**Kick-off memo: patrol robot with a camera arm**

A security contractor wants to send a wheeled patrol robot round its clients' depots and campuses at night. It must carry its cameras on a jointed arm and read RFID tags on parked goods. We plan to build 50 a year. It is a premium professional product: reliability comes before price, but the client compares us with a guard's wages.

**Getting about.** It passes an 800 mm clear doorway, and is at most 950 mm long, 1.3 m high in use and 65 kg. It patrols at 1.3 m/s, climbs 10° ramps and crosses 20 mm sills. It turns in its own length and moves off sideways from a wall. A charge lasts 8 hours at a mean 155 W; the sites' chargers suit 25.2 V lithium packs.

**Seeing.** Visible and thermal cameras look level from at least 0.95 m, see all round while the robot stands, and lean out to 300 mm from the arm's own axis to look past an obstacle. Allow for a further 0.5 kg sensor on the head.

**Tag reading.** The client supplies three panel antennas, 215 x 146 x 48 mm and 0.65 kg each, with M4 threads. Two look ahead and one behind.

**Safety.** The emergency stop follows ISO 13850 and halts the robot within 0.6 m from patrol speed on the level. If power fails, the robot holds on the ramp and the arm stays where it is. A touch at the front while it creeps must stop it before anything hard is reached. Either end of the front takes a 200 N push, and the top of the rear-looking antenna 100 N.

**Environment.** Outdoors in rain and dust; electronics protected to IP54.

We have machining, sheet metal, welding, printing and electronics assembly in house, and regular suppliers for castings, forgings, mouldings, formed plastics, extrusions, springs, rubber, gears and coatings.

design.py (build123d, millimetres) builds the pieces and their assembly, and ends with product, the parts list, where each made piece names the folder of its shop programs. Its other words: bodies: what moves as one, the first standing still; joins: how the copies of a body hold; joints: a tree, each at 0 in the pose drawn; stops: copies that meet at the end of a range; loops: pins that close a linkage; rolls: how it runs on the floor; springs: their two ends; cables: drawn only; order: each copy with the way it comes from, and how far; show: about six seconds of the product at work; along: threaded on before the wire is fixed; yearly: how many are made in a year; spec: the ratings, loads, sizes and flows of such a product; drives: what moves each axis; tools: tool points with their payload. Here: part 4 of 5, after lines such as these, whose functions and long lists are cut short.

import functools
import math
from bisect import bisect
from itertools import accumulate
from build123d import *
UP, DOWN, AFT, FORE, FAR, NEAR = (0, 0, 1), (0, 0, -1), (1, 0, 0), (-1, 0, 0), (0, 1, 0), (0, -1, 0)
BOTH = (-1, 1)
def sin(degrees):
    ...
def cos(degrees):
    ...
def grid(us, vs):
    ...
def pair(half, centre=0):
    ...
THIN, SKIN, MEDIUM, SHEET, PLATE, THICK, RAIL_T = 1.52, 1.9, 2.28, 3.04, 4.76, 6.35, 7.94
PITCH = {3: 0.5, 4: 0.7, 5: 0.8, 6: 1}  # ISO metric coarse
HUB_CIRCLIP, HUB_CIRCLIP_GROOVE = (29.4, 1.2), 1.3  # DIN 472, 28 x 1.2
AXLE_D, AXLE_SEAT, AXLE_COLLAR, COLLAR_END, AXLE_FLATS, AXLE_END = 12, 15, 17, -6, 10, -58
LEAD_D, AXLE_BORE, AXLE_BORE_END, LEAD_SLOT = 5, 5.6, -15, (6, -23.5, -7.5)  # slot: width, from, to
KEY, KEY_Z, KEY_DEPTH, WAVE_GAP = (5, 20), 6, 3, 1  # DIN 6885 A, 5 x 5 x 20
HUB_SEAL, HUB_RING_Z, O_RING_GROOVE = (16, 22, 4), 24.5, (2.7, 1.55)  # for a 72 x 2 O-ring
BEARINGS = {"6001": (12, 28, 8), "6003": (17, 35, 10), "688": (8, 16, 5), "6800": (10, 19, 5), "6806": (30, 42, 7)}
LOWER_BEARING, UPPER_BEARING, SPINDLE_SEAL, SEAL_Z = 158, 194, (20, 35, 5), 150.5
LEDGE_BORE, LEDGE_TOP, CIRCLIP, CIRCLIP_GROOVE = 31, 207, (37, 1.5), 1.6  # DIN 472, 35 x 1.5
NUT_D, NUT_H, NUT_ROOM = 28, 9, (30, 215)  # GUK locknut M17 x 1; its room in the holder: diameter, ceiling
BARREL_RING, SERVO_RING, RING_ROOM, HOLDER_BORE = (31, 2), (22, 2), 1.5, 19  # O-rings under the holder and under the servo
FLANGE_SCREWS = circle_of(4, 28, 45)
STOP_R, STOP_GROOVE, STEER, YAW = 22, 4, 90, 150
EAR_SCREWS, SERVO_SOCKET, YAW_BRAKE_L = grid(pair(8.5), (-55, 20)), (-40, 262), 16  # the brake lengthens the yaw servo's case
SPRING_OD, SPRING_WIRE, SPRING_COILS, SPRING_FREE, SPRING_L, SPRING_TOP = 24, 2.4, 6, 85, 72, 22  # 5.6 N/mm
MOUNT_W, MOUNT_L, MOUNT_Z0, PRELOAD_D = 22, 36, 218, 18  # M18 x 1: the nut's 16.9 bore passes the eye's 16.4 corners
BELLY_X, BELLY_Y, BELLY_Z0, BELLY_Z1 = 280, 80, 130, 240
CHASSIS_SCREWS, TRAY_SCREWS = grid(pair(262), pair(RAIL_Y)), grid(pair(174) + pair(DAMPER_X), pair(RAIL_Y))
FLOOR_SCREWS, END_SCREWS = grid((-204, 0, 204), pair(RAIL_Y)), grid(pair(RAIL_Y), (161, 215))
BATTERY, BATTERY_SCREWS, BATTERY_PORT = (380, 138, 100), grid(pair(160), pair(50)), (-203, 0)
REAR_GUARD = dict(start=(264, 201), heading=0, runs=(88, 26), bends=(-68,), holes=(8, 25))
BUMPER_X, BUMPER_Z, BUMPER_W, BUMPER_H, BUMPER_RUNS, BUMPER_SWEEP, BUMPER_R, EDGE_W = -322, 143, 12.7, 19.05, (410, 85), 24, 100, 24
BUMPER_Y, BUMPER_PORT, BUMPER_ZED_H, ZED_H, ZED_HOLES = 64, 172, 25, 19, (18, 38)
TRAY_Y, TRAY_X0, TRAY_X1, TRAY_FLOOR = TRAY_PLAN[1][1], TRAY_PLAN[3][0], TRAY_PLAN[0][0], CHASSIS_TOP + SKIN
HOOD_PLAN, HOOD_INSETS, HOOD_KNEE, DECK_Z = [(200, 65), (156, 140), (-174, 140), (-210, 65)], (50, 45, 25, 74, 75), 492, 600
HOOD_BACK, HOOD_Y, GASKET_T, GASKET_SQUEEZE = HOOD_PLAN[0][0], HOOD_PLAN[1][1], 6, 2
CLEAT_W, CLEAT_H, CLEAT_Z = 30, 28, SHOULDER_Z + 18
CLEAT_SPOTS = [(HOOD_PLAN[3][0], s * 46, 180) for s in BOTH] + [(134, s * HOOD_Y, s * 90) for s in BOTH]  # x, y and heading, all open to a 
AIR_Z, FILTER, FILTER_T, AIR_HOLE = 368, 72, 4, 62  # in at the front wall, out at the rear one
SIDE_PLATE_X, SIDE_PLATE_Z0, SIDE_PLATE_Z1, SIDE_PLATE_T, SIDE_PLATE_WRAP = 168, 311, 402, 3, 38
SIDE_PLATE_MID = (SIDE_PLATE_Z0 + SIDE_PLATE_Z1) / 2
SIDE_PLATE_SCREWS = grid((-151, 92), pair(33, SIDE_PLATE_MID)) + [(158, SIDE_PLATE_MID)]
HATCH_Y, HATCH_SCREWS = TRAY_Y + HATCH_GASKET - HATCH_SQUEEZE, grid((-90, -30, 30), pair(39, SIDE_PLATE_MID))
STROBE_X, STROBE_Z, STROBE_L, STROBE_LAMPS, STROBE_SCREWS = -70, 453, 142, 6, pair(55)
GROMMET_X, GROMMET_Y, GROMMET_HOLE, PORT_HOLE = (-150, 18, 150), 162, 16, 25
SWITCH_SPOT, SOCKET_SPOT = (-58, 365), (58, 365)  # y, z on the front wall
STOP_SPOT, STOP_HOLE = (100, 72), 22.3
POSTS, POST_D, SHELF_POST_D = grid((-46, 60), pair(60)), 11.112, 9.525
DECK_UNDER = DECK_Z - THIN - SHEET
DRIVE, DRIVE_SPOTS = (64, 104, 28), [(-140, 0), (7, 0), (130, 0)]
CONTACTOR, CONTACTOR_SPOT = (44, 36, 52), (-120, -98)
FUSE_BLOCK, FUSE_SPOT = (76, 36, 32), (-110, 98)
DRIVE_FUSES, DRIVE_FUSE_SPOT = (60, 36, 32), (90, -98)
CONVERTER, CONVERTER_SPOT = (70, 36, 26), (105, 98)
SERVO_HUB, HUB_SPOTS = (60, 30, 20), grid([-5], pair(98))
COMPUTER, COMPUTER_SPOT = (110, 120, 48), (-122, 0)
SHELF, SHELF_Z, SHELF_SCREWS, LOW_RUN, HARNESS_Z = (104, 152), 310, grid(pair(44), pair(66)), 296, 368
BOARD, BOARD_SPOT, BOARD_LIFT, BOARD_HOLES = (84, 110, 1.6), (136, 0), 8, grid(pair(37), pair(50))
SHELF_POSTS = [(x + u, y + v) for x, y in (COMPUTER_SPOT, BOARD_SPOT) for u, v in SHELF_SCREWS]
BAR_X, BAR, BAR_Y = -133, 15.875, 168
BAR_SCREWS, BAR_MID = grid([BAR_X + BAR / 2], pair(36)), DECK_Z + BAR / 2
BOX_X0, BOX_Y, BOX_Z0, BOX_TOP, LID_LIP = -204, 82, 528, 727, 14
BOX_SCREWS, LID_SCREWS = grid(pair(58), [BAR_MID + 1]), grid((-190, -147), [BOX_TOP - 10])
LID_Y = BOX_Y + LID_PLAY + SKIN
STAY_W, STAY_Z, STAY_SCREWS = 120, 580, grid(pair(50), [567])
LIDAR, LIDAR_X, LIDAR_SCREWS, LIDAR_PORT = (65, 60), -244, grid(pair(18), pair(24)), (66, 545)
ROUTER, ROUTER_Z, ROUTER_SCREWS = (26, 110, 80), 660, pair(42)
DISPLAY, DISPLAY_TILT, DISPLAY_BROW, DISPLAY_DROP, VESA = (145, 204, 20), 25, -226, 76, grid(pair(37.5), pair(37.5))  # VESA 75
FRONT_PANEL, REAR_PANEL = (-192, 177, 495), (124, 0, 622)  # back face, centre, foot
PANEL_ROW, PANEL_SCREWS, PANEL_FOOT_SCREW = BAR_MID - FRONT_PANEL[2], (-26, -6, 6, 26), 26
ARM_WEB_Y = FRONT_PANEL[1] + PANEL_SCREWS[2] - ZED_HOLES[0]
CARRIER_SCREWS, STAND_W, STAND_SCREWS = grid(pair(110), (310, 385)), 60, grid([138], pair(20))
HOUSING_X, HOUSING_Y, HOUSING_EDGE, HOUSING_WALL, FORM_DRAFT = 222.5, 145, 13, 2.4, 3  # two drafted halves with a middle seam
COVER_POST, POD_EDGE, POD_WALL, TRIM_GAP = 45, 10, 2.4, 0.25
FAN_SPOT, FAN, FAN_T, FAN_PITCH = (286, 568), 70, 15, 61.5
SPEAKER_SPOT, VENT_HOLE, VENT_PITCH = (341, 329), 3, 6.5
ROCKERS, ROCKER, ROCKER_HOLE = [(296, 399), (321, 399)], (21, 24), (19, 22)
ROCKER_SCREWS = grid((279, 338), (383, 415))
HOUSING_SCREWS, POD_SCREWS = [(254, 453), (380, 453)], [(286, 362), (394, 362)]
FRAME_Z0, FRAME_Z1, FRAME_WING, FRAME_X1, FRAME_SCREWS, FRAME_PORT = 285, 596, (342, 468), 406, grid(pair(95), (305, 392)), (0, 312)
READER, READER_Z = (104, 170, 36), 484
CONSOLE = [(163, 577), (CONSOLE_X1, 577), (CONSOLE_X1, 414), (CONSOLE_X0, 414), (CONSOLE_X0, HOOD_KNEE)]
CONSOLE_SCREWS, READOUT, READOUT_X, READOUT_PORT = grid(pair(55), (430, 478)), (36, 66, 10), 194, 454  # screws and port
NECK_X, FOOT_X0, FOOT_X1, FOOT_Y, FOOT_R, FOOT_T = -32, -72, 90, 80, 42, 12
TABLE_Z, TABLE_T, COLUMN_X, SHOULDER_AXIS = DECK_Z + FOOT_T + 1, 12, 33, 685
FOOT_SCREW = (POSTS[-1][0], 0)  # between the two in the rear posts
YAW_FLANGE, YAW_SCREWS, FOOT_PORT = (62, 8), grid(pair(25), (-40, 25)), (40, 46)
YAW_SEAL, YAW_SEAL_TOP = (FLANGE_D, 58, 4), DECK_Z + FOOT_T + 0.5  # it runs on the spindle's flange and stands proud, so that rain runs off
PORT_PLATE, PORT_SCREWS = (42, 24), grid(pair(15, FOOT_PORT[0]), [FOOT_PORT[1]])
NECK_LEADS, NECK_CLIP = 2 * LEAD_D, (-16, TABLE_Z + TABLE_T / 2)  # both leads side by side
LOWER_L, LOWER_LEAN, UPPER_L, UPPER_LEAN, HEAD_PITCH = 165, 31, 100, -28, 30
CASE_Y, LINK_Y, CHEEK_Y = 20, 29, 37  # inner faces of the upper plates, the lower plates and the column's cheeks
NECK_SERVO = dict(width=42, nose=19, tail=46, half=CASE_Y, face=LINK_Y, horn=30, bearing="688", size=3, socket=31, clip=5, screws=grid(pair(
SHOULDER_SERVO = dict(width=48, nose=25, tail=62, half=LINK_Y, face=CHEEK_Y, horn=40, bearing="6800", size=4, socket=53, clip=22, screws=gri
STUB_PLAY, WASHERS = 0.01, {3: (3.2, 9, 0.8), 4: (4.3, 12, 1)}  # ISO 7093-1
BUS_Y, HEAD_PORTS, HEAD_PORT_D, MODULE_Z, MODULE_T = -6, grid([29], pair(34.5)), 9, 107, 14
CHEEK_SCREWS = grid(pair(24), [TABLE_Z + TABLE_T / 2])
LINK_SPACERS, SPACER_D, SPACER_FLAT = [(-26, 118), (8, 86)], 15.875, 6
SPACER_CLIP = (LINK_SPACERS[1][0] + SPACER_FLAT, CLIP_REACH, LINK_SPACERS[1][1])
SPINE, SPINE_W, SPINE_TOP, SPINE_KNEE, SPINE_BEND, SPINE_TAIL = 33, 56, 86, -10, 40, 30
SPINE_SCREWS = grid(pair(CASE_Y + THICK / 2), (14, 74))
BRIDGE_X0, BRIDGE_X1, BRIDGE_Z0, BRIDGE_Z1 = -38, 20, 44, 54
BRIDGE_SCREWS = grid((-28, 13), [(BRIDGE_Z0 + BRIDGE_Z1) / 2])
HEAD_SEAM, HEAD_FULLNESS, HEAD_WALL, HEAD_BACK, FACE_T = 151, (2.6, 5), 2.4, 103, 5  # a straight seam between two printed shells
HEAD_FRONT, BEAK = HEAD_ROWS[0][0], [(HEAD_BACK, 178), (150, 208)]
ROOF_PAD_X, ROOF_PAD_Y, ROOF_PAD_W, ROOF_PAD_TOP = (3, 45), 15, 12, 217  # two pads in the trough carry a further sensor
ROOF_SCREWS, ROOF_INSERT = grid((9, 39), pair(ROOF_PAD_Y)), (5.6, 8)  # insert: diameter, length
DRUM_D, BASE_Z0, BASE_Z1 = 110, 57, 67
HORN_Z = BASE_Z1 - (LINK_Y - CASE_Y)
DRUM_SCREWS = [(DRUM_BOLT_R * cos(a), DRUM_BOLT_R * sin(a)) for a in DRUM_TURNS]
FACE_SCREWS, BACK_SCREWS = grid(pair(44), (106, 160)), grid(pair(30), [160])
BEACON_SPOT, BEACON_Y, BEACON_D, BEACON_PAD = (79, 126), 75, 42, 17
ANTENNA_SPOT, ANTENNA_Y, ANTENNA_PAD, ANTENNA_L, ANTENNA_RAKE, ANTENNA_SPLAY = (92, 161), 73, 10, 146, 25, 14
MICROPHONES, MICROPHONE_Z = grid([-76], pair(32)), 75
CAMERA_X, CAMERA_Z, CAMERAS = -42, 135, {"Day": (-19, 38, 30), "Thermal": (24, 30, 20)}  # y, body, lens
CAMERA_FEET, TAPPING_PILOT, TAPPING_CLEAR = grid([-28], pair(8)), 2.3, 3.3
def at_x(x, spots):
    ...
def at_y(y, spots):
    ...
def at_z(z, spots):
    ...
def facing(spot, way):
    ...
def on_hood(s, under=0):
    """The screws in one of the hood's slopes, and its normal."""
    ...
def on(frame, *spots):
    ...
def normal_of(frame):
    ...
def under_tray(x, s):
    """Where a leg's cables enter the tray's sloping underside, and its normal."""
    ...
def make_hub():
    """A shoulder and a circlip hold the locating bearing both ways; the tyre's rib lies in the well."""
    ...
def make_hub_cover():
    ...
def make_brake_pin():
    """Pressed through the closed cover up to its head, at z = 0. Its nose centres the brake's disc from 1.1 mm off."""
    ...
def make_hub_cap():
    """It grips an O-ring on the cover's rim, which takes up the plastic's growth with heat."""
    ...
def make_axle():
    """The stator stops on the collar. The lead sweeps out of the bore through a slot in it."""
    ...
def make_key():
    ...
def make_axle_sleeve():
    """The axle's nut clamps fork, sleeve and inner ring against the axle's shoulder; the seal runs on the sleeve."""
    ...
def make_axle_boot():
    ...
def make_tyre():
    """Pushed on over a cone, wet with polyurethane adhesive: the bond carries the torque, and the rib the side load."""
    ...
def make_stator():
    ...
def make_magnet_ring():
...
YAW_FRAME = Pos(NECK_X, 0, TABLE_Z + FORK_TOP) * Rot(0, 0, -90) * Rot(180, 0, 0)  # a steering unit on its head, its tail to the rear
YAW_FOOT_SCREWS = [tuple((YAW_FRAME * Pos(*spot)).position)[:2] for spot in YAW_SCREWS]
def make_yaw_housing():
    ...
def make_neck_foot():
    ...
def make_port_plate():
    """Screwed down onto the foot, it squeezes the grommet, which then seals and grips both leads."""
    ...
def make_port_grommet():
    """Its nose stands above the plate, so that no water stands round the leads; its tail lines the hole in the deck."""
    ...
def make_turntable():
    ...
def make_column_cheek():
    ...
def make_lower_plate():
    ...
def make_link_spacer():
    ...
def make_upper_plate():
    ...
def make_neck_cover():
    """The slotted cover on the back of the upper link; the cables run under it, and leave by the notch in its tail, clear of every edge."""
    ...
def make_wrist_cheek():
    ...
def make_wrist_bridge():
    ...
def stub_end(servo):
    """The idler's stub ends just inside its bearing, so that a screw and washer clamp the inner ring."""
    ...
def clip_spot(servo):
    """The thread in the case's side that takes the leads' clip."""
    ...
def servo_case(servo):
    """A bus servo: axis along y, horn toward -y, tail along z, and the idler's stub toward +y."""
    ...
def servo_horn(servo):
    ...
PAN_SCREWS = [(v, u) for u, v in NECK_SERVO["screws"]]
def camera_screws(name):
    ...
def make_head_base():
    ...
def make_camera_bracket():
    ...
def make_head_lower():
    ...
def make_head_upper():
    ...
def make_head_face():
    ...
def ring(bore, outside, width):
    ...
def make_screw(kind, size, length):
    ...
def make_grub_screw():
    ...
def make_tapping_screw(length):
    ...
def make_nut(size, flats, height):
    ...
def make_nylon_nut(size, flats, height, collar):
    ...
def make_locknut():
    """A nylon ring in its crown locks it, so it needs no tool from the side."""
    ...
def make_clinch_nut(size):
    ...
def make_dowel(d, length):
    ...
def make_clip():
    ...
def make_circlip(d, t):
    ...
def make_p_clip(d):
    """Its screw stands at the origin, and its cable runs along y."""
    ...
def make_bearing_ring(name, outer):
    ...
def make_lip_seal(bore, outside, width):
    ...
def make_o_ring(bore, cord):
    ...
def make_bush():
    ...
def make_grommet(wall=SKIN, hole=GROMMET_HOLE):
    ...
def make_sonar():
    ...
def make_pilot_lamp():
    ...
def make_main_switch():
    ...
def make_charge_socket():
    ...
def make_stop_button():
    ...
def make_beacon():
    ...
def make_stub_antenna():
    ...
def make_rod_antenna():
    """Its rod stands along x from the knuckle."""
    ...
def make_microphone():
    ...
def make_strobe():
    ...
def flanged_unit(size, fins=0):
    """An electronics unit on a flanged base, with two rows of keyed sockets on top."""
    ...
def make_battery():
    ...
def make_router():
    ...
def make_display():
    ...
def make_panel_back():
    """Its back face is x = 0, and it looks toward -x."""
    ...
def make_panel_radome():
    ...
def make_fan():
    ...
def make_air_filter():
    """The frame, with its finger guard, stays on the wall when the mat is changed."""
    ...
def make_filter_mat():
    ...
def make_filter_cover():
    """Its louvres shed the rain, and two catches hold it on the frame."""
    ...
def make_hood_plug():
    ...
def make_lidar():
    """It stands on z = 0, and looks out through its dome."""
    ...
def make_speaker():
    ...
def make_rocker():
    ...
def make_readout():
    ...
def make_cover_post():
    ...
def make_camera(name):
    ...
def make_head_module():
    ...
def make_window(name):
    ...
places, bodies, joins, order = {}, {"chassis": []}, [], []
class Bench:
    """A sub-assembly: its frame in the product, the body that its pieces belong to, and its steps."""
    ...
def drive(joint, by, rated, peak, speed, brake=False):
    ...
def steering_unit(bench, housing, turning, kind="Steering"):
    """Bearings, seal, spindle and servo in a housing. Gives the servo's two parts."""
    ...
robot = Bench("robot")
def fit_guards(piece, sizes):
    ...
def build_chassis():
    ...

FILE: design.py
def build_body():
    tub = Bench("lower body")
    tray = tub.put("Tray")
    tub.each("Clinch nut M4", at_x(TRAY_X0 + SKIN, CARRIER_SCREWS), AFT, 6, press=tray)
    tub.each("Clinch nut M5", at_x(TRAY_X1 - SKIN, FRAME_SCREWS), FORE, 6, press=tray)
    for s in BOTH:
        tub.each("Clinch nut M3", at_y(s * (TRAY_Y - SKIN), SIDE_PLATE_SCREWS + HATCH_SCREWS), (0, -s, 0), 6, press=tray)
    shoulder = tub.put("Shoulder", way=UP, travel=20, weld=tray)  # TIG, as are the tray's and the hood's corner seams
    for k, at in enumerate(CLEATS, 1):
        cleat = Bench(f"hood cleat {k}", at * Pos(-THIN, 0, 0))
        strap = cleat.put("Hood cleat", weld=shoulder)
        cleat.each("Clinch nut M4", [(-SHEET, 0, CLEAT_Z)], FORE, 6, press=strap)
        tub.take(cleat, UP, 20)
    tub.fan(AIR_IN, SKIN)
    tub.by_way_of((120, 0, 0), (0, 0, 150))
    for at, behind, length in ((AIR_IN, SKIN + FAN_T, 30), (AIR_OUT, SKIN, 16)):
        frame = tub.put("Air filter", at, normal_of(at), 20)
        tub.through_screws(at, FILTER_T, behind, length)
        tub.by_way_of(normal_of(at) * -120, (0, 0, 150))
        tub.filter_mat(at, frame)
    for spot, way in SONARS:
        tub.panel_mount("Ultrasonic sensor", 16, spot, way, SKIN)
        tub.by_way_of(Vector(way) * -120, (0, 0, 150))
    for piece, spot in (("Main switch", SWITCH_SPOT), ("Charge socket", SOCKET_SPOT)):
        tub.panel_mount(piece, 16, (TRAY_X0, *spot), FORE, SKIN)
        tub.by_way_of((120, 0, 0), (0, 0, 150))
    for s in BOTH:
        tub.each("Grommet", [under_tray(x, s)[0] for x in GROMMET_X], under_tray(0, s)[1], 8)
    robot.take(tub, UP, 80)
    robot.screws("Button", 4, 16, at_z(TRAY_FLOOR, TRAY_SCREWS), UP)
    robot.each("Battery grommet", at_z(TRAY_FLOOR, [BATTERY_PORT]), UP, 12)
    for piece, _, spot in FLOOR_UNITS:
        robot.put(piece, Pos(*spot, TRAY_FLOOR), UP, 180)
    robot.screws("Cap", 4, 10, at_z(TRAY_FLOOR + 3, UNIT_SCREWS), UP)
    robot.each("Post", at_z(TRAY_FLOOR, POSTS), UP, 180)
    robot.screws("Cap", 5, 16, at_z(BELLY_Z1, POSTS), DOWN)
    robot.each("Shelf post", at_z(TRAY_FLOOR, SHELF_POSTS), UP, 180)
    robot.screws("Button", 4, 16, at_z(BELLY_Z1, SHELF_POSTS), DOWN)

    deck, top = Bench("board shelf"), SHELF_Z + SHEET
    shelf = deck.put("Shelf", Pos(*BOARD_SPOT))
    deck.step([deck.copy("Standoff", Pos(*spot, SHELF_Z), press=shelf) for spot in BOARD_SCREWS], DOWN, 14)
    deck.put("Controller board", Pos(*BOARD_SPOT, SHELF_Z + BOARD_LIFT), UP)
    deck.screws("Button", 3, 6, at_z(SHELF_Z + BOARD_LIFT + BOARD[2], BOARD_SCREWS), UP)
    robot.take(deck, UP, 120)
    deck = Bench("computer shelf")
    shelf = deck.put("Shelf", Pos(*COMPUTER_SPOT))
    deck.each("Clinch nut M4", at_z(SHELF_Z, feet(COMPUTER, COMPUTER_SPOT)), DOWN, 6, press=shelf)
    deck.put("Computer", Pos(*COMPUTER_SPOT, top), UP)
    deck.screws("Button", 4, 8, at_z(top + 3, feet(COMPUTER, COMPUTER_SPOT)), UP)
    robot.take(deck, UP, 120)
    robot.screws("Button", 4, 12, at_z(top, SHELF_POSTS), UP)

    robot.put("End plate", Pos(BELLY_X, 0, 0), AFT, 30)
    bumper = Bench("bumper")
    bar = bumper.put("Bumper bar")
    bumper.put("Bumper edge", way=FORE, glue=bar)
    for s in BOTH:
        bumper.put("Bumper bracket", Pos(-BELLY_X - SHEET, s * BUMPER_Y, BUMPER_Z) * Rot(90 - s * 90, 0, 0), AFT, 20)
    bumper.screws("Button", 4, 12, at_x(BUMPER_X + PLATE, EDGE_SCREWS), AFT)
    bumper.put("End plate", Pos(-BELLY_X - SHEET, 0, 0), AFT, 30)
    bumper.screws("Button", 4, 8, at_x(-BELLY_X, BUMPER_SCREWS), AFT)
    robot.take(bumper, FORE)
    for s in BOTH:
        robot.screws("Button", 4, 10, at_x(s * (BELLY_X + SHEET), END_SCREWS), (s, 0, 0))
        robot.each("Belly grommet", [(s * (BELLY_X + SHEET), 0, BUMPER_PORT)], (s, 0, 0), 8)
    pack = Bench("battery pack")
    pack.put("Battery tray")
    pack.put("Battery", Pos(0, 0, BELLY_Z0), UP)
    pack.screws("Button", 4, 8, at_z(BELLY_Z0 - SKIN, BATTERY_SCREWS), DOWN)
    robot.take(pack, DOWN, 105)  # plugged in before it is lifted: its leads have a loop for that in the belly's nose
    robot.screws("Button", 4, 10, at_z(BELLY_Z0 - SKIN, FLOOR_SCREWS), DOWN)

    robot.put("Hood gasket", way=UP, travel=200, glue=shoulder)


def build_hood():
    """For service the neck is lifted out (five screws). The hood then lifts straight up past the payload, with console, deck box
    and panels on it, after six screws that are open from outside: four in the cleats, and one under each front panel."""
    hood = Bench("hood")
    hood.put("Hood")
    doubler = Bench("deck plate")
    plate = doubler.put("Deck plate")
    doubler.each("Clinch nut M4", at_z(DECK_UNDER, BAR_SCREWS + STAND_SCREWS), DOWN, 6, press=plate)
    doubler.each("Clinch nut M5", at_z(DECK_UNDER, [FOOT_SCREW]), DOWN, 6, press=plate)
    for spots, way in (on_hood(s, THIN + SHEET) for s in BOTH):
        doubler.each("Clinch nut M4", spots, -way, 6, press=plate)
    doubler.each("Clinch nut M4", [(frame * Pos(0, 0, -THIN - SHEET)).position for frame in HOOD_REAR], -normal_of(HOOD_REAR[0]), 6, press=plate)
    hood.take(doubler, DOWN, 200)
    hood.screws("Button", 4, 8, [frame.position for frame in HOOD_REAR], normal_of(HOOD_REAR[0]))
    for frame in HOOD_PLUGS:
        hood.put("Hood plug", frame, normal_of(frame), 8)
    hood.each("Hood grommet", [(HOOD_BACK, 0, READOUT_PORT)], AFT, 8)
    desk = Bench("console")
    console = desk.put("Console")
    desk.put("Readout", Pos(READOUT_X, 0, CONSOLE[0][1]), UP, 20, glue=console)
    hood.take(desk, AFT)
    hood.screws("Tapping", 2.9, 13, at_x(HOOD_BACK - THIN, CONSOLE_SCREWS), FORE)
    for s in BOTH:
        hood.screws("Button", 4, 8, *on_hood(s))
        hood.put("Strobe bar", Location(Plane((STROBE_X, s * HOOD_Y, STROBE_Z), x_dir=AFT, z_dir=(0, s, 0))), (0, s, 0))
        hood.screws("Button", 3, 6, [(STROBE_X + u, s * (HOOD_Y - THIN), STROBE_Z) for u in STROBE_SCREWS], (0, -s, 0))
    for spot, way in PILOT_LAMPS:
        hood.panel_mount("Pilot lamp", 6, spot, way, THIN)
    hood.panel_mount("Stop button", 22, (*STOP_SPOT, DECK_Z), UP, THIN + SHEET)
    hood.each("Deck grommet", at_z(DECK_Z, DECK_PORTS), UP, 10)
    robot.take(hood, UP, 200)
    for x, y, heading in CLEAT_SPOTS:
        robot.screws("Button", 4, 8, [(x, y, CLEAT_Z)], (cos(heading), sin(heading), 0))


def fit_hatches():
    for s in BOTH:
        at, out = Pos(0, 0, SIDE_PLATE_MID) * Rot(90 + s * 90, 0, 0) * Pos(0, 0, -SIDE_PLATE_MID), (0, s, 0)
        robot.put("Hatch gasket", at, out)
        robot.put("Hatch", at, out)
        robot.screws("Countersunk", 3, 8, at_y(s * (HATCH_Y + MEDIUM), HATCH_SCREWS), out)
        robot.put("Side plate", at, out)
        robot.screws("Button", 3, 12, at_y(s * (HATCH_Y + MEDIUM + SIDE_PLATE_T), SIDE_PLATE_SCREWS), out)


def fit_panel(at, way):
    back = robot.copy("Panel back", at)
    robot.step([back, robot.copy("Panel radome", at, glue=back)], way, 160)


def build_deck_gear():
    box = Bench("deck box")
    shell = box.put("Deck box")
    box.each("Clinch nut M4", at_x(BAR_X - SKIN, BOX_SCREWS), FORE, 6, press=shell)
    for s in BOTH:
        box.each("Clinch nut M3", at_y(s * (BOX_Y - SKIN), LID_SCREWS), (0, -s, 0), 6, press=shell)
    wall = Bench("box front")
    front = wall.put("Box front", weld=shell)
    wall.each("Clinch nut M4", at_x(BOX_X0 + SKIN, STAY_SCREWS), AFT, 6, press=front)
    box.take(wall, FORE)
    box.each("Grommet", at_x(BAR_X, [BOX_PORT]), AFT, 8)
    box.each("Grommet", at_x(BOX_X0, [DISPLAY_PORT, LIDAR_PORT]), FORE, 8)
    box.put("Router", Pos(BOX_X0 + SKIN, 0, ROUTER_Z), UP, 110)
    box.screws("Button", 4, 8, at_x(BOX_X0, grid(ROUTER_SCREWS, [ROUTER_Z])), FORE)
    lid, stay, normal = Bench("box lid"), Bench("display stay"), normal_of(DISPLAY_BACK)
    roof = lid.put("Box lid")
    lid.put("Lid gasket", way=DOWN, travel=20, glue=roof)
    lid.put("Display", DISPLAY_BACK, normal)
    stay.put("Display stay")
    stay.put("Lidar", LIDAR_AT, DOWN, 30)
    stay.screws("Button", 3, 6, [(LIDAR_X + u, v, STAY_Z + SKIN) for u, v in LIDAR_SCREWS], UP)
    lid.take(stay, -normal, 30)
    lid.screws("Button", 4, 10, on(DISPLAY_BACK, *at_z(-2 * SKIN, VESA[:2])), -normal)
    lid.screws("Button", 4, 8, on(DISPLAY_BACK, *at_z(-SKIN, VESA[2:])), -normal)
    box.take(lid)
    box.by_way_of((0, 0, 3), (-120, 0, 0))
    box.screws("Button", 4, 8, at_x(BOX_X0 - SKIN, STAY_SCREWS), FORE)
    for s in BOTH:
        box.screws("Button", 3, 6, at_y(s * LID_Y, LID_SCREWS), (0, s, 0))
    box.put("Cross bar", way=AFT)
    for s in BOTH:
        box.put("Panel arm", Pos(BAR_X, s * ARM_WEB_Y, BAR_MID) * Rot(90 - s * 90, 0, 0), FORE, 30)
    box.screws("Button", 4, 20, at_x(BAR_X + BAR, BOX_SCREWS), AFT)
    box.screws("Button", 4, 12, at_x(BAR_X - SHEET, ARM_SCREWS), FORE)
    robot.take(box, UP)
    robot.screws("Cap", 4, 25, at_z(DECK_Z + BAR, BAR_SCREWS), UP)
    robot.put("Panel carrier", way=FORE)
    robot.screws("Button", 4, 8, at_x(TRAY_X0 - SHEET, CARRIER_SCREWS), FORE)
    x, y, z = FRONT_PANEL
    for s in BOTH:
        fit_panel(Pos(x, s * y, z), FORE)
        robot.screws("Button", 4, 10, [(x + SHEET, s * (y + v), BAR_MID) for v in PANEL_SCREWS[2:]], AFT)
    robot.screws("Button", 4, 10, at_z(z - SHEET, PANEL_FEET), DOWN)
    robot.put("Panel stand", way=UP)
    robot.screws("Button", 4, 12, at_z(DECK_Z + PLATE, STAND_SCREWS), UP)
    fit_panel(Pos(*REAR_PANEL) * Rot(0, 0, 180), UP)
    robot.screws("Button", 4, 12, at_x(REAR_PANEL[0] - PLATE, STAND_TOP_SCREWS), FORE)


def build_payload():
    frame, inside = Bench("payload frame"), TRAY_X1 + SKIN
    wall = frame.put("Payload frame")
    frame.each("Clinch nut M4", at_x(TRAY_X1, READER_SCREWS), FORE, 6, press=wall)
    for s in BOTH:
        frame.each("Clinch nut M4", at_y(s * (WING_Y - SKIN), HOUSING_SCREWS + POD_SCREWS), (0, -s, 0), 6, press=wall)
    frame.put("Reader", Location(Plane((inside, 0, READER_Z), x_dir=DOWN, z_dir=AFT)), AFT, 200)
    frame.screws("Button", 4, 8, at_x(inside + 3, READER_SCREWS), AFT)
    robot.take(frame, AFT)
    robot.screws("Button", 5, 8, at_x(inside, FRAME_SCREWS), AFT)
    robot.each("Payload grommet", at_x(inside, [FRAME_PORT]), AFT, 10)
    housing, halves = Bench("housing"), []
    for s, hand, (spot, way) in zip(BOTH, ("near", "far"), REAR_SONARS):
        half, at = Bench(f"housing {hand}"), Location(Plane((FAN_SPOT[0], s * HOUSING_Y, FAN_SPOT[1]), x_dir=AFT, z_dir=(0, s, 0)))
        halves.append(half.put(f"Housing {hand}"))
        half.fan(at, HOUSING_WALL)
        half.through_screws(at, 0, HOUSING_WALL + FAN_T, 25)
        half.panel_mount("Ultrasonic sensor", 16, spot, way, HOUSING_WALL)
        if s < 0:
            for spot, way in STUB_SPOTS:
                half.panel_mount("Stub antenna", 6, spot, way, HOUSING_WALL)
            strap = half.put("Seam strip", way=FAR, travel=20, glue=halves[0])
        housing.take(half, FAR if s > 0 else None, 30)
    joins.extend([halves[1], other, "glue"] for other in (strap, halves[0]))  # solvent cement, filled and sanded before painting
    robot.take(housing, AFT, 200)
    # Its leads are plugged in afterwards, through the hand holes; these also reach the reader's sockets and the outlet's mat.
    for s, hand in zip(BOTH, ("near", "far")):
        out, cover = (0, s, 0), Bench(f"side cover {hand}")
        shell = cover.put(f"Side cover {hand}")
        if s < 0:
            cover.each("Speaker", at_y(POD_WALL - POD_Y, [SPEAKER_SPOT]), FAR, 50, glue=shell)
            backing = Bench("switch plate")
            plate = backing.put("Switch plate")
            backing.each("Clinch nut M3", at_y(POD_WALL + SKIN - POD_Y, ROCKER_SCREWS), FAR, 6, press=plate)
            cover.take(backing, FAR, 60)
            cover.screws("Button", 3, 6, at_y(-POD_Y, ROCKER_SCREWS), NEAR)
            cover.step([cover.copy("Rocker switch", Location(Plane(spot, x_dir=AFT, z_dir=NEAR)), snap=plate) for spot in at_y(POD_WALL - POD_Y, ROCKERS)], NEAR, 30)
        robot.screws("Button", 4, 8, at_y(s * HOUSING_Y, HOUSING_SCREWS), out)
        robot.each("Cover post", at_y(s * HOUSING_Y, POD_SCREWS), out, 12)
        robot.take(cover, out)
        robot.screws("Button", 4, 10, at_y(s * POD_Y, POD_SCREWS), out)


SHOULDER = Pos(NECK_X, 0, SHOULDER_AXIS) * Rot(0, LOWER_LEAN, 0)
ELBOW = Pos((SHOULDER * Pos(0, 0, LOWER_L)).position) * Rot(0, UPPER_LEAN, 0)
WRIST = Pos((ELBOW * Pos(0, 0, UPPER_L)).position) * Rot(0, HEAD_PITCH, 0)


def build_head():
    head = Bench("head", WRIST, "head")
    base = head.put("Head base")
    head.each("Head grommet", at_z(BASE_Z0, HEAD_PORTS), DOWN, 15)
    rings = head.bearing("6806", Pos(0, 0, HORN_Z), DOWN, 12, ("wrist", None), ("head", base))
    at = Location(Plane((0, 0, BASE_Z1 + CASE_Y), x_dir=FAR, z_dir=AFT))
    servo = head.step([head.copy("Neck servo", at), head.copy("Neck horn", at, "wrist")], UP, 20)
    joins.append([rings[0], servo[1], "press"])  # a j6 push fit, drawn size on size
    head.screws("Button", 3, 16, at_z(BASE_Z0, PAN_SCREWS), DOWN)
    lower = head.put("Head lower", way=UP, travel=80)
    head.put("Head module", Pos(0, 0, MODULE_Z), UP)
    head.screws("Button", 3, 20, at_z(MODULE_Z + MODULE_T, PAN_SCREWS[1::2]), UP)
    head.screws("Tapping", 2.9, 19, at_z(BASE_Z0, DRUM_SCREWS), DOWN)
    head.put("Wrist bridge", way=DOWN, travel=15, body="wrist")
    head.screws("Button", 3, 20, at_z(BRIDGE_Z0, NECK_SERVO["bolts"]), DOWN, "wrist")
    head.step([head.copy("Microphone", Pos(*spot, MICROPHONE_Z), glue=lower) for spot in MICROPHONES], DOWN, 15)
    for s in BOTH:
        head.panel_mount("Beacon", 10, at_y(s * BEACON_Y, [BEACON_SPOT])[0], (0, s, 0), BEACON_PAD)
    eyes = Bench("cameras", WRIST, "head")
    eyes.put("Camera bracket")
    for name in CAMERAS:
        eyes.put(f"{name} camera", way=FORE)
        eyes.screws("Button", 3, 6, at_x(CAMERA_X + SKIN, camera_screws(name)), AFT)
    head.take(eyes, UP)
    head.screws("Cap", 3, 10, at_z(BASE_Z1 + SKIN, CAMERA_FEET), UP)
    crown = Bench("head crown", WRIST, "head")
    roof = crown.put("Head upper")
    crown.each("Roof insert", at_z(ROOF_PAD_TOP - ROOF_INSERT[1], ROOF_SCREWS), UP, 12, press=roof)  # set with heat
    for s in BOTH:
        spot = at_y(s * ANTENNA_Y, [ANTENNA_SPOT])[0]
        crown.panel_mount("Rod antenna", 6, spot, (0, s, 0), ANTENNA_PAD, Location(Plane(spot, x_dir=(-cos(ANTENNA_RAKE), 0, sin(ANTENNA_RAKE)), z_dir=(0, s, 0))))
    head.take(crown, UP, 30)
    head.screws("Tapping", 2.9, 9.5, at_x(HEAD_BACK, BACK_SCREWS), AFT)
    front = Bench("head face", WRIST, "head")
    face = front.put("Head face")
    for name, (y, _, _) in CAMERAS.items():
        front.each(f"{name} window", [(HEAD_FRONT - FACE_T, y, CAMERA_Z)], FORE, 10, glue=face)
    head.take(front, FORE, 20)
    head.screws("Tapping", 2.9, 13, at_x(HEAD_FRONT - FACE_T, FACE_SCREWS), FORE)
    head.hinge("head pan", "wrist", "head", (0, 0, HORN_Z), UP, [-45, 45])
    drive("head pan", servo, 6, 10, 90, brake=True)
    return head


def fit_idler(bench, servo, z, link, body, plate):
    """The thin bearing opposite a horn: set in its side plate with retaining compound, and clamped on the servo's stub."""
    size, end = servo["size"], servo["face"] + BEARINGS[servo["bearing"]][2]
    rings = bench.bearing(servo["bearing"], facing((0, servo["face"], z), FAR), FAR, 10, (link, None), (body, None))
    joins.append([rings[1], plate, "glue"])
    bench.each(f"Washer M{size}", [(0, end, z)], FAR, 6, link)
    bench.screws("Button", size, 8, [(0, end + WASHERS[size][2], z)], FAR, link)


def build_neck():
    yaw = Bench("neck foot", YAW_FRAME)
    drive("neck yaw", steering_unit(yaw, "Yaw housing", "column", "Yaw"), 4, 6, 60, brake=True)
    yaw.frame = Location()
    foot = yaw.put("Neck foot", way=UP, travel=20)
    yaw.screws("Countersunk", 4, 12, at_z(DECK_Z + FOOT_T, YAW_FOOT_SCREWS), UP)
    yaw.put("Yaw seal", facing((NECK_X, 0, YAW_SEAL_TOP), DOWN), UP, 10, press=foot)  # the room under it is packed with grease
    yaw.put("Port grommet", Pos(*FOOT_PORT, DECK_Z + FOOT_T), UP, 25, press=foot)
    yaw.put("Port plate", way=UP, travel=15)
    yaw.screws("Button", 3, 8, at_z(DECK_Z + FOOT_T + SHEET, PORT_SCREWS), UP)
    robot.take(yaw, UP, 130)
    robot.screws("Countersunk", 5, 25, at_z(DECK_Z + FOOT_T, POSTS + [FOOT_SCREW]), UP)

    upper = Bench("upper link", ELBOW, "upper link")
    pitch = []
    for at, turn, body in ((Location(), LOWER_LEAN, "lower link"), (Pos(0, 0, UPPER_L) * Rot(0, 180, 0), HEAD_PITCH, "wrist")):
        pitch.append([upper.copy("Neck servo", at), upper.copy("Neck horn", at * Rot(0, turn - UPPER_LEAN, 0), body)])
    tails = NECK_SERVO["screws"] + [(u, UPPER_L - v) for u, v in NECK_SERVO["screws"]]
    upper.put("Upper plate", Pos(0, -CASE_Y - THICK / 2, 0))
    for servo in pitch:
        upper.step(servo, FAR, 20)
    upper.put("Upper plate", Pos(0, CASE_Y + THICK / 2, 0), FAR, 20)
    for s in BOTH:
        upper.screws("Button", 3, 12, at_y(s * (CASE_Y + THICK), tails), (0, s, 0))
    upper.p_clip("Neck clip", clip_spot(NECK_SERVO), AFT, NEAR)
    upper.put("Neck cover", way=AFT, travel=30)
    upper.screws("Button", 3, 8, at_x(SPINE + SKIN, SPINE_SCREWS), AFT)

    lower, outside = Bench("lower link", SHOULDER, "lower link"), LINK_Y + PLATE
    lower.put("Lower plate", Pos(0, -LINK_Y - PLATE / 2, 0))
    shoulder = lower.step([lower.copy("Shoulder servo"), lower.copy("Shoulder horn", Rot(0, -LOWER_LEAN, 0), "column")], FAR, 20)
    lower.step([lower.copy("Link spacer", Location(Plane(spot, x_dir=way, z_dir=FAR))) for spot, way in zip(at_y(-LINK_Y, LINK_SPACERS), (FORE, AFT))], FAR, 20)
    for spot in (clip_spot(SHOULDER_SERVO), SPACER_CLIP):
        lower.p_clip("Neck clip", spot, AFT, NEAR)
    lower.take(upper, FAR, 20)
    plate = lower.put("Lower plate", Pos(0, LINK_Y + PLATE / 2, 0), FAR, 20)
    for s in BOTH:
        lower.screws("Button", 4, 10, at_y(s * outside, SHOULDER_SERVO["screws"] + LINK_SPACERS), (0, s, 0))
    lower.screws("Button", 3, 12, at_y(-outside, [(u, LOWER_L + v) for u, v in NECK_SERVO["bolts"]]), NEAR)
    fit_idler(lower, NECK_SERVO, LOWER_L, "upper link", "lower link", plate)

    neck = Bench("neck", Pos(NECK_X, 0, 0), "column")
    neck.steps = robot.steps  # from here on it is built on the robot
    neck.put("Turntable", way=UP, travel=20)
    neck.screws("Cap", 4, 12, at_z(TABLE_Z + TABLE_T - 5, FLANGE_SCREWS), UP)
    neck.p_clip("Neck clip", (COLUMN_X, *NECK_CLIP), AFT, UP)
    neck.put("Column cheek", Pos(0, -CHEEK_Y - THICK / 2, 0), NEAR)
    neck.take(lower, FAR, 100)
    cheek = neck.put("Column cheek", Pos(0, CHEEK_Y + THICK / 2, 0), FAR, 20)
    for s in BOTH:
        neck.screws("Button", 5, 16, at_y(s * (CHEEK_Y + THICK), CHEEK_SCREWS), (0, s, 0))
    neck.screws("Button", 4, 12, at_y(-CHEEK_Y - THICK, [(u, SHOULDER_AXIS + v) for u, v in SHOULDER_SERVO["bolts"]]), NEAR)
    fit_idler(neck, SHOULDER_SERVO, SHOULDER_AXIS, "lower link", "column", cheek)

    neck.frame, neck.body = WRIST, "wrist"
    neck.put("Wrist cheek", Pos(0, -LINK_Y - PLATE / 2, 0), NEAR, 20)
    neck.screws("Button", 3, 12, at_y(-outside, NECK_SERVO["bolts"]), NEAR)
    cheek = neck.put("Wrist cheek", Pos(0, LINK_Y + PLATE / 2, 0), FAR, 20)
    fit_idler(neck, NECK_SERVO, 0, "upper link", "wrist", cheek)
    neck.take(build_head(), UP, 40)
    for s in BOTH:
        neck.screws("Button", 4, 12, at_y(s * outside, BRIDGE_SCREWS), (0, s, 0))

    robot.hinge("neck yaw", "chassis", "column", (NECK_X, 0, TABLE_Z), UP, [-YAW, YAW])
    lower.hinge("shoulder", "column", "lower link", (0, 0, 0), FAR, list(pair(60, -LOWER_LEAN)))
    upper.hinge("elbow", "lower link", "upper link", (0, 0, 0), FAR, list(pair(90, LOWER_LEAN - UPPER_LEAN)))
    neck.hinge("head pitch", "upper link", "wrist", (0, 0, 0), FAR, list(pair(60, -HEAD_PITCH)))
    drive("shoulder", shoulder, 15, 20, 45, brake=True)
    drive("elbow", pitch[0], 6, 10, 60, brake=True)
    drive("head pitch", pitch[1], 6, 10, 90, brake=True)


build_chassis()
build_body()
build_payload()
build_hood()
build_deck_gear()
build_neck()
fit_hatches()
fit_guards("Rear guard", REAR_GUARD)
order += robot.steps


def placed(name, piece):
    return [at * piece for at in places[name]]


if __name__ == "__main__":
    assembly = Compound(children=[
        *placed("Chassis plate", make_chassis_plate()),  # Chassis plate
        *placed("Rail", make_rail()),  # Rail
        *placed("Dowel", make_dowel(5, 14)),  # Dowel
        *placed("Knuckle", make_knuckle()),  # Knuckle
        *placed("Spindle seal", make_lip_seal(*SPINDLE_SEAL)),  # Spindle seal
        *placed("Bearing 6003 inner", make_bearing_ring("6003", False)),  # Bearing 6003 inner
        *placed("Bearing 6003 outer", make_bearing_ring("6003", True)),  # Bearing 6003 outer
        *placed("Bearing spacer", make_bearing_spacer()),  # Bearing spacer
        *placed("Spindle sleeve", make_spindle_sleeve()),  # Spindle sleeve
        *placed("Circlip", make_circlip(*CIRCLIP)),  # Circlip
        *placed("Hub circlip", make_circlip(*HUB_CIRCLIP)),  # Hub circlip
        *placed("Spindle", make_spindle()),  # Spindle
        *placed("Stop pin", make_dowel(3, 10)),  # Stop pin
        *placed("Locknut", make_locknut()),  # Locknut
        *placed("Barrel ring", make_o_ring(*BARREL_RING)),  # Barrel ring
        *placed("Servo ring", make_o_ring(*SERVO_RING)),  # Servo ring
        *placed("Servo holder", make_servo_holder()),  # Servo holder
        *placed("Steering servo", make_steering_servo()),  # Steering servo
        *placed("Steering output", make_steering_output()),  # Steering output
        *placed("Wheel fork", make_wheel_fork()),  # Wheel fork
        *placed("Hub", make_hub()),  # Hub
        *placed("Hub seal", make_lip_seal(*HUB_SEAL)),  # Hub seal
        *placed("Bearing 6001 inner", make_bearing_ring("6001", False)),  # Bearing 6001 inner
        *placed("Bearing 6001 outer", make_bearing_ring("6001", True)),  # Bearing 6001 outer
        *placed("Magnet ring", make_magnet_ring()),  # Magnet ring
        *placed("Axle", make_axle()),  # Axle
        *placed("Stator", make_stator()),  # Stator
        *placed("Hall board", make_hall_board()),  # Hall board
        *placed("Key", make_key()),  # Key
        *placed("Brake body", make_brake_body()),  # Brake body
        *placed("Brake disc", make_brake_disc()),  # Brake disc
        *placed("Brake pin", make_brake_pin()),  # Brake pin
        *placed("Wave washer", ring(AXLE_D + 0.2, 17, WAVE_GAP)),  # Wave washer
        *placed("Tyre", make_tyre()),  # Tyre
        *placed("Hub cover", make_hub_cover()),  # Hub cover
        *placed("O-ring", make_o_ring(72, 2)),  # O-ring
        *placed("Axle sleeve", make_axle_sleeve()),  # Axle sleeve
        *placed("Cap ring", make_o_ring(90, 1.5)),  # Cap ring
        *placed("Hub cap", make_hub_cap()),  # Hub cap
        *placed("Axle nut", make_nylon_nut(10, 16, 8.4, 3)),  # Axle nut
        *placed("Axle boot", make_axle_boot()),  # Axle boot
        *placed("Lead clip", make_p_clip(LEAD_D)),  # Lead clip
        *placed("Leg bracket", make_leg_bracket()),  # Leg bracket
        *placed("Bush", make_bush()),  # Bush
        *placed("Wishbone", make_wishbone()),  # Wishbone

        *placed("Long pin", make_long_pin()),  # Long pin
        *placed("E-clip", make_clip()),  # E-clip
        *placed("Link pin", make_link_pin()),  # Link pin
        *placed("Root pin", make_root_pin()),  # Root pin
        *placed("Damper body", make_damper_body()),  # Damper body
        *placed("Damper rod", make_damper_rod()),  # Damper rod
        *placed("Spring", make_spring()),  # Spring
        *placed("Preload nut", make_preload_nut()),  # Preload nut
        *placed("Grub screw", make_grub_screw()),  # Grub screw
        *placed("Damper mount", make_damper_mount()),  # Damper mount
        *placed("Damper pin", make_damper_pin()),  # Damper pin
        *placed("Front guard", make_front_guard()),  # Front guard
        *placed("Guard sleeve", make_guard_sleeve()),  # Guard sleeve
        *placed("Guard nut", make_nylon_nut(5, 8, 4.7, 1.5)),  # Guard nut
        *placed("Tray", make_tray()),  # Tray
        *placed("Clinch nut M4", make_clinch_nut(4)),  # Clinch nut M4
        *placed("Clinch nut M5", make_clinch_nut(5)),  # Clinch nut M5
        *placed("Clinch nut M3", make_clinch_nut(3)),  # Clinch nut M3
        *placed("Shoulder", make_shoulder()),  # Shoulder
        *placed("Hood cleat", make_hood_cleat()),  # Hood cleat
        *placed("Air filter", make_air_filter()),  # Air filter
        *placed("Filter mat", make_filter_mat()),  # Filter mat
        *placed("Filter cover", make_filter_cover()),  # Filter cover
        *placed("Fan nut", make_nylon_nut(4, 7, 3.2, 1.8)),  # Fan nut
        *placed("Ultrasonic sensor", make_sonar()),  # Ultrasonic sensor
        *placed("Panel nut M16", make_nut(16, 19, 3)),  # Panel nut M16
        *placed("Main switch", make_main_switch()),  # Main switch
        *placed("Charge socket", make_charge_socket()),  # Charge socket
        *placed("Grommet", make_grommet()),  # Grommet
        *placed("Battery grommet", make_grommet(SKIN + PLATE, PORT_HOLE)),  # Battery grommet
        *placed("Wheel drive", flanged_unit(DRIVE, 7)),  # Wheel drive
        *placed("Contactor", flanged_unit(CONTACTOR)),  # Contactor
        *placed("Fuse block", flanged_unit(FUSE_BLOCK)),  # Fuse block
        *placed("Drive fuse block", flanged_unit(DRIVE_FUSES)),  # Drive fuse block
        *placed("Converter", flanged_unit(CONVERTER)),  # Converter
        *placed("Servo hub", flanged_unit(SERVO_HUB)),  # Servo hub
        *placed("Post", make_post()),  # Post
        *placed("Shelf post", make_shelf_post()),  # Shelf post
        *placed("Shelf", make_shelf()),  # Shelf
        *placed("Standoff", ring(3, 4.2, BOARD_LIFT)),  # Standoff
        *placed("Controller board", make_controller_board()),  # Controller board
        *placed("Computer", flanged_unit(COMPUTER, 13)),  # Computer
        *placed("End plate", make_end_plate()),  # End plate
        *placed("Bumper bar", make_bumper_bar()),  # Bumper bar
        *placed("Bumper edge", make_bumper_edge()),  # Bumper edge
        *placed("Bumper bracket", make_bumper_bracket()),  # Bumper bracket
        *placed("Belly grommet", make_grommet(SHEET)),  # Belly grommet
        *placed("Battery tray", make_battery_tray()),  # Battery tray
        *placed("Battery", make_battery()),  # Battery
        *placed("Hood gasket", make_hood_gasket()),  # Hood gasket
        *placed("Hood", make_hood()),  # Hood
        *placed("Deck plate", make_deck_plate()),  # Deck plate
        *placed("Hood plug", make_hood_plug()),  # Hood plug
        *placed("Hood grommet", make_grommet(THIN)),  # Hood grommet
        *placed("Strobe bar", make_strobe()),  # Strobe bar
        *placed("Pilot lamp", make_pilot_lamp()),  # Pilot lamp
        *placed("Panel nut M6", make_nut(6, 10, 3.2)),  # Panel nut M6
        *placed("Stop button", make_stop_button()),  # Stop button
        *placed("Panel nut M22", make_nut(22, 26, 5)),  # Panel nut M22
        *placed("Deck grommet", make_grommet(THIN + SHEET)),  # Deck grommet
        *placed("Hatch gasket", make_hatch_gasket()),  # Hatch gasket
        *placed("Hatch", make_hatch()),  # Hatch
        *placed("Side plate", make_side_plate()),  # Side plate
        *placed("Deck box", make_deck_box()),  # Deck box
        *placed("Box front", make_box_front()),  # Box front
        *placed("Router", make_router()),  # Router
        *placed("Box lid", make_box_lid()),  # Box lid
        *placed("Display", make_display()),  # Display
        *placed("Lid gasket", make_lid_gasket()),  # Lid gasket
        *placed("Display stay", make_display_stay()),  # Display stay
        *placed("Lidar", make_lidar()),  # Lidar
        *placed("Cross bar", make_cross_bar()),  # Cross bar
        *placed("Panel arm", make_panel_arm()),  # Panel arm
        *placed("Panel carrier", make_panel_carrier()),  # Panel carrier
        *placed("Panel back", make_panel_back()),  # Panel back
        *placed("Panel radome", make_panel_radome()),  # Panel radome
        *placed("Panel stand", make_panel_stand()),  # Panel stand
        *placed("Yaw housing", make_yaw_housing()),  # Yaw housing
        *placed("Neck foot", make_neck_foot()),  # Neck foot
        *placed("Yaw servo", make_steering_servo(YAW_BRAKE_L)),  # Yaw servo
        *placed("Yaw output", make_steering_output()),  # Yaw output
        *placed("Yaw seal", make_lip_seal(*YAW_SEAL)),  # Yaw seal
        *placed("Port grommet", make_port_grommet()),  # Port grommet
        *placed("Port plate", make_port_plate()),  # Port plate
        *placed("Head grommet", make_grommet(BASE_Z1 - BASE_Z0, HEAD_PORT_D)),  # Head grommet
        *placed("Neck servo", servo_case(NECK_SERVO)),  # Neck servo
        *placed("Neck horn", servo_horn(NECK_SERVO)),  # Neck horn
        *placed("Upper plate", make_upper_plate()),  # Upper plate
        *placed("Neck cover", make_neck_cover()),  # Neck cover
        *placed("Lower plate", make_lower_plate()),  # Lower plate
        *placed("Shoulder servo", servo_case(SHOULDER_SERVO)),  # Shoulder servo
        *placed("Shoulder horn", servo_horn(SHOULDER_SERVO)),  # Shoulder horn
        *placed("Link spacer", make_link_spacer()),  # Link spacer
        *placed("Bearing 688 inner", make_bearing_ring("688", False)),  # Bearing 688 inner
        *placed("Bearing 688 outer", make_bearing_ring("688", True)),  # Bearing 688 outer
        *placed("Washer M3", ring(*WASHERS[3])),  # Washer M3
        *placed("Turntable", make_turntable()),  # Turntable
        *placed("Neck clip", make_p_clip(NECK_LEADS)),  # Neck clip
        *placed("Column cheek", make_column_cheek()),  # Column cheek
        *placed("Bearing 6800 inner", make_bearing_ring("6800", False)),  # Bearing 6800 inner
        *placed("Bearing 6800 outer", make_bearing_ring("6800", True)),  # Bearing 6800 outer
        *placed("Washer M4", ring(*WASHERS[4])),  # Washer M4
        *placed("Wrist cheek", make_wrist_cheek()),  # Wrist cheek
        *placed("Head base", make_head_base()),  # Head base
        *placed("Bearing 6806 inner", make_bearing_ring("6806", False)),  # Bearing 6806 inner
        *placed("Bearing 6806 outer", make_bearing_ring("6806", True)),  # Bearing 6806 outer
        *placed("Head lower", make_head_lower()),  # Head lower
        *placed("Head module", make_head_module()),  # Head module
        *placed("Wrist bridge", make_wrist_bridge()),  # Wrist bridge
        *placed("Microphone", make_microphone()),  # Microphone
        *placed("Beacon", make_beacon()),  # Beacon
        *placed("Panel nut M10", make_nut(10, 16, 5)),  # Panel nut M10
        *placed("Camera bracket", make_camera_bracket()),  # Camera bracket
        *placed("Day camera", make_camera("Day")),  # Day camera
        *placed("Thermal camera", make_camera("Thermal")),  # Thermal camera
        *placed("Head upper", make_head_upper()),  # Head upper
        *placed("Roof insert", ring(4, *ROOF_INSERT)),  # Roof insert
        *placed("Rod antenna", make_rod_antenna()),  # Rod antenna
        *placed("Head face", make_head_face()),  # Head face
        *placed("Day window", make_window("Day")),  # Day window
        *placed("Thermal window", make_window("Thermal")),  # Thermal window
        *placed("Payload frame", make_payload_frame()),  # Payload frame
        *placed("Console", make_console()),  # Console
        *placed("Readout", make_readout()),  # Readout
        *placed("Reader", flanged_unit(READER, 15)),  # Reader
        *placed("Payload grommet", make_grommet(2 * SKIN, PORT_HOLE)),  # Payload grommet
        *placed("Housing near", make_housing_near()),  # Housing near
        *placed("Fan", make_fan()),  # Fan
        *placed("Side cover near", make_side_cover_near()),  # Side cover near
        *placed("Stub antenna", make_stub_antenna()),  # Stub antenna
        *placed("Speaker", make_speaker()),  # Speaker
        *placed("Switch plate", make_switch_plate()),  # Switch plate
        *placed("Rocker switch", make_rocker()),  # Rocker switch
        *placed("Cover post", make_cover_post()),  # Cover post
        *placed("Housing far", make_housing_far()),  # Housing far
        *placed("Seam strip", make_seam_strip()),  # Seam strip
        *placed("Side cover far", make_side_cover_far()),  # Side cover far
        *placed("Rear guard", make_rear_guard()),  # Rear guard
        *placed("Button screw M3x6", make_screw("Button", 3, 6)),  # Button screw M3x6
        *placed("Button screw M3x8", make_screw("Button", 3, 8)),  # Button screw M3x8
        *placed("Button screw M3x10", make_screw("Button", 3, 10)),  # Button screw M3x10
        *placed("Button screw M3x12", make_screw("Button", 3, 12)),  # Button screw M3x12
        *placed("Button screw M3x16", make_screw("Button", 3, 16)),  # Button screw M3x16
        *placed("Button screw M3x20", make_screw("Button", 3, 20)),  # Button screw M3x20
        *placed("Button screw M4x8", make_screw("Button", 4, 8)),  # Button screw M4x8
        *placed("Button screw M4x10", make_screw("Button", 4, 10)),  # Button screw M4x10
        *placed("Button screw M4x12", make_screw("Button", 4, 12)),  # Button screw M4x12
        *placed("Button screw M4x16", make_screw("Button", 4, 16)),  # Button screw M4x16
        *placed("Button screw M4x20", make_screw("Button", 4, 20)),  # Button screw M4x20
        *placed("Button screw M4x25", make_screw("Button", 4, 25)),  # Button screw M4x25
        *placed("Button screw M4x30", make_screw("Button", 4, 30)),  # Button screw M4x30
        *placed("Button screw M5x8", make_screw("Button", 5, 8)),  # Button screw M5x8
        *placed("Button screw M5x16", make_screw("Button", 5, 16)),  # Button screw M5x16
        *placed("Button screw M5x30", make_screw("Button", 5, 30)),  # Button screw M5x30
        *placed("Cap screw M3x10", make_screw("Cap", 3, 10)),  # Cap screw M3x10
        *placed("Cap screw M4x10", make_screw("Cap", 4, 10)),  # Cap screw M4x10
        *placed("Cap screw M4x12", make_screw("Cap", 4, 12)),  # Cap screw M4x12
        *placed("Cap screw M4x25", make_screw("Cap", 4, 25)),  # Cap screw M4x25
        *placed("Cap screw M4x45", make_screw("Cap", 4, 45)),  # Cap screw M4x45
        *placed("Cap screw M5x16", make_screw("Cap", 5, 16)),  # Cap screw M5x16
        *placed("Cap screw M6x16", make_screw("Cap", 6, 16)),  # Cap screw M6x16
        *placed("Countersunk screw M3x8", make_screw("Countersunk", 3, 8)),  # Countersunk screw M3x8
        *placed("Countersunk screw M4x12", make_screw("Countersunk", 4, 12)),  # Countersunk screw M4x12
        *placed("Countersunk screw M5x25", make_screw("Countersunk", 5, 25)),  # Countersunk screw M5x25
        *placed("Tapping screw ST2.9x9.5", make_tapping_screw(9.5)),  # Tapping screw ST2.9x9.5
        *placed("Tapping screw ST2.9x13", make_tapping_screw(13)),  # Tapping screw ST2.9x13
        *placed("Tapping screw ST2.9x19", make_tapping_screw(19)),  # Tapping screw ST2.9x19
    ])

BLACK, ANODISED, WHITE, RUBBER, CASE = "#17181b paint", "#1d1e21 anodised aluminium", "#f4f4f1 paint", "black rubber", "#1b1b1d plastic"
BAR_ALLOY, SHEET_ALLOY = "aluminium 6061-T6", "aluminium 5052-H32"
MADE = {
    (BAR_ALLOY, ANODISED): ["Hub", "Hub cover", "Knuckle", "Servo holder", "Wishbone", "Leg bracket", "Damper mount", "Rail", "Chassis plate", "Cross bar", "Yaw housing", "Neck foot",
                            "Turntable", "Column cheek", "Lower plate", "Link spacer", "Upper plate", "Wrist cheek", "Wrist bridge", "Head base"],
    (BAR_ALLOY, "aluminium"): ["Bearing spacer", "Spindle sleeve", "Post", "Shelf post"],
    (BAR_ALLOY, WHITE): ["Bumper bar"],
    (SHEET_ALLOY, BLACK): ["End plate", "Battery tray", "Hatch", "Tray", "Shoulder", "Hood cleat", "Hood", "Panel arm", "Deck box", "Box front", "Box lid", "Display stay",
                           "Panel carrier", "Panel stand", "Neck cover", "Port plate"],
    (SHEET_ALLOY, "aluminium"): ["Deck plate", "Shelf", "Switch plate", "Camera bracket"],
    (SHEET_ALLOY, WHITE): ["Payload frame"],
    ("alloy steel 42CrMo4", "zinc steel"): ["Axle", "Spindle"],
    ("stainless steel 420", "stainless steel"): ["Link pin", "Root pin", "Long pin", "Damper pin"],
    ("stainless steel 303", "stainless steel"): ["Axle sleeve", "Brake pin"],
    ("structural steel S355", "zinc steel"): ["Wheel fork"],
    ("structural steel S355", BLACK): ["Bumper bracket"],
    ("mild steel S235", BLACK): ["Front guard", "Rear guard", "Guard sleeve"],
    ("spring steel", "#55565a paint"): ["Spring"],
    ("ABS", CASE): ["Hub cap"],
    ("ABS", WHITE): ["Housing near", "Housing far", "Side cover near", "Side cover far"],
    ("ABS", "white plastic"): ["Seam strip"],
    ("ASA", BLACK): ["Head lower", "Head upper", "Head face"],
    ("PETG", WHITE): ["Console"],
    ("acrylic", "#f4f4f1 plastic"): ["Side plate"],
    ("foam", RUBBER): ["Hood gasket", "Lid gasket"],  # closed-cell EPDM
    ("rubber EPDM", RUBBER): ["Hatch gasket"],
    ("FR4", "green plastic"): ["Controller board"],
}


def thread(spots, way, d, depth, pitch=None, male=False):
    return [{"male": male, "d": d, "pitch": pitch or PITCH[d], "from": list(spot), "to": list(Vector(spot) - Vector(way) * depth)} for spot in spots]


def stem(d, length):
    return thread([(0, 0, 0)], UP, d, length, 0.75 if d == 6 else 1, True)


def servo_threads(servo, horn=False):
    if horn:
        return thread(at_y(-servo["face"], servo["bolts"]), NEAR, servo["size"], servo["face"] - servo["half"] - 0.5)
    sides = [t for s in BOTH for t in thread(at_y(s * servo["half"], servo["screws"]), (0, s, 0), servo["size"], 8)]
    return sides + thread([stub_end(servo)], FAR, servo["size"], 10) + thread([clip_spot(servo)], AFT, 3, 6)


def unit(name, finish, grams, material="ABS", threads=None):
    return {"bought": name, "finish": finish, "material": material, "grams": grams, **({"threads": threads} if threads else {})}


HUB_MOTOR = "frameless outer-rotor BLDC motor 24 V 80 W, 76 x 20, 20 poles, 1.5 N m rated, 4 peak"
WHEEL_BRAKE = "spring-applied power-off brake 72 x 14, 2.4 N m, closes in 30 ms, 24 V, 8 W to lift and 2 W to hold"
STEERING_SERVO = "sealed bus servo 24 V 25 W, 280:1 metal gearbox, 12-bit absolute encoder, RS-485, 4 N m rated, 6 peak"
YAW_SERVO = "sealed bus servo 24 V 25 W, 280:1 metal gearbox, power-off brake 8 N m, 12-bit absolute encoder, RS-485, 4 N m rated, 6 peak"
PITCH_SERVO = "sealed bus servo 24 V 35 W, 270:1 cycloidal gearbox, power-off brake 12 N m, 12-bit absolute encoder, RS-485, 6 N m rated, 10 peak"
LARGE_SERVO = "sealed bus servo 24 V 60 W, 320:1 cycloidal gearbox, power-off brake 24 N m, 12-bit absolute encoder, RS-485, 15 N m rated, 20 peak"
DAMPER, PANEL = "oil damper 120 mm, 32 mm stroke, body M18 x 1, with rubber end stops", "UHF RFID panel antenna 8 dBi"
ALUMINIUM, STEEL = "aluminium", "steel"
BOUGHT = {
    "Stator": unit(HUB_MOTOR, "copper", 320, STEEL), "Magnet ring": unit(HUB_MOTOR, "steel", 160, STEEL),
    "Brake body": unit(WHEEL_BRAKE, "zinc steel", 260, STEEL), "Brake disc": unit(WHEEL_BRAKE, "#4a4036 plastic", 10, "bakelite"),
    "Key": unit("parallel key DIN 6885 A, 5 x 5 x 20", "steel", 3.7, STEEL),
    "Wave washer": unit("wave spring washer 12 x 17, 0.2 thick, 1.8 free, 40 N at 1.0", "blackened steel", 0.2, "spring steel"),
    "Hall board": unit("Hall encoder board 5 V, three sensors", "green plastic", 5, "FR4"),
    "Tyre": unit("solid rubber hub-motor tyre 130 x 56, with a rib for a 36 mm well", "#2b2a28 rubber", 380, "rubber"),
    "Hub seal": unit("rotary lip seal 16 x 22 x 4 NBR", RUBBER, 3, "rubber NBR"), "Spindle seal": unit("rotary lip seal 20 x 35 x 5 NBR", RUBBER, 6, "rubber NBR"),
    "O-ring": {"bought": "ORING 72x2"}, "Cap ring": {"bought": "ORING 90x1.5"}, "Axle nut": {"bought": "ISO10511 M10x1"}, "Guard nut": {"bought": "ISO7040 M5"}, "E-clip": {"bought": "DIN6799 6"},
    "Barrel ring": {"bought": "ORING 31x2"}, "Servo ring": {"bought": "ORING 22x2"}, "Fan nut": {"bought": "ISO10511 M4"},
    "Circlip": unit("internal circlip DIN 472, 35 x 1.5", "blackened steel", 3.5, "spring steel") | {"flexible": True},
    "Hub circlip": unit("internal circlip DIN 472, 28 x 1.2", "blackened steel", 1.8, "spring steel") | {"flexible": True},
    "Lead clip": unit("nylon P-clip for a 5 mm cable", CASE, 0.6, "PA6"), "Neck clip": unit("nylon P-clip for a 10 mm bundle", CASE, 1, "PA6"),
    "Stop pin": unit("hardened dowel pin ISO 8734, 3 x 10", "steel", 0.6, STEEL), "Dowel": {"bought": "ISO2338 5x14"}, "Standoff": {"bought": "STANDOFF M3x8"},
    "Axle boot": unit("rubber strain-relief sleeve for a 5 mm cable", RUBBER, 0.3, "rubber EPDM"),
    "Clinch nut M3": {"bought": "CLINCH M3"}, "Clinch nut M4": {"bought": "CLINCH M4"}, "Clinch nut M5": {"bought": "CLINCH M5"},
    "Locknut": unit("self-locking slotted nut GUK M17 x 1, 28 x 9, with a nylon ring", "steel", 22, STEEL, thread([(0, 0, NUT_H)], UP, 17, NUT_H, 1)),
    "Bush": unit("flanged plain bearing 8 x 10 x 10, PTFE-lined, bronze-backed, 250 MPa", "bronze", 2.8, "phosphor bronze"),
    "Steering servo": unit(STEERING_SERVO, CASE, 160, ALUMINIUM), "Steering output": unit(STEERING_SERVO, "steel", 15, STEEL),
    "Yaw servo": unit(YAW_SERVO, CASE, 215, ALUMINIUM), "Yaw output": unit(YAW_SERVO, "steel", 15, STEEL),
    "Neck servo": unit(PITCH_SERVO, CASE, 320, ALUMINIUM, servo_threads(NECK_SERVO)), "Neck horn": unit(PITCH_SERVO, "aluminium", 22, ALUMINIUM, servo_threads(NECK_SERVO, True)),
    "Shoulder servo": unit(LARGE_SERVO, CASE, 680, ALUMINIUM, servo_threads(SHOULDER_SERVO)), "Shoulder horn": unit(LARGE_SERVO, ANODISED, 35, ALUMINIUM, servo_threads(SHOULDER_SERVO, True)),
    "Damper body": unit(DAMPER, ANODISED, 32, ALUMINIUM, thread([(0, 0, -10)], UP, PRELOAD_D, SPRING_TOP - 6, 1, True)), "Damper rod": unit(DAMPER, "stainless steel", 20, STEEL),
    "Preload nut": unit("ring nut M18 x 1, tapped M3 for its grub screw", "aluminium", 3, ALUMINIUM, thread([(0, 0, 5)], UP, PRELOAD_D, 5, 1) + thread([(0, SPRING_OD / 2 + 1, 2.5)], FAR, 3, 4)),
    "Grub screw": {"bought": "ISO4026 M3x4"},
    "Washer M3": unit("large washer ISO 7093-1, size 3", "blackened steel", 0.4, STEEL), "Washer M4": unit("large washer ISO 7093-1, size 4", "blackened steel", 0.8, STEEL),
    "Bearing 688 inner": unit("ball bearing 688-2RS, 8 x 16 x 5", "steel", 1.2, STEEL), "Bearing 688 outer": unit("ball bearing 688-2RS, 8 x 16 x 5", "steel", 2.6, STEEL),
    "Bearing 6800 inner": unit("ball bearing 6800-2RS, 10 x 19 x 5", "steel", 1.8, STEEL), "Bearing 6800 outer": unit("ball bearing 6800-2RS, 10 x 19 x 5", "steel", 3.4, STEEL),
    "Bearing 6806 inner": unit("ball bearing 6806-2RS, 30 x 42 x 7", "steel", 10, STEEL), "Bearing 6806 outer": unit("ball bearing 6806-2RS, 30 x 42 x 7", "steel", 16, STEEL),
    "Battery": unit("Li-ion battery pack 25.2 V 55 Ah, 60 A, IP65, with fuse, BMS protection, thermistor, enable input and a one-way charging port", "#24508c plastic", 7000, "ABS",
                    thread(at_z(0, BATTERY_SCREWS), DOWN, 4, 9)),
    "Wheel drive": unit("dual BLDC motor driver 24 V, 2 x 15 A, CAN, two 1 A brake outputs, and a safe-torque-off input that cuts them too", "aluminium", 240, ALUMINIUM),
    "Contactor": unit("DC contactor 24 V coil, 80 A, with a mirror contact, opens in 20 ms", CASE, 180), "Fuse block": unit("blade fuse block, 12 ways, one for a maxi fuse, 32 V 100 A, with return bar", CASE, 120),
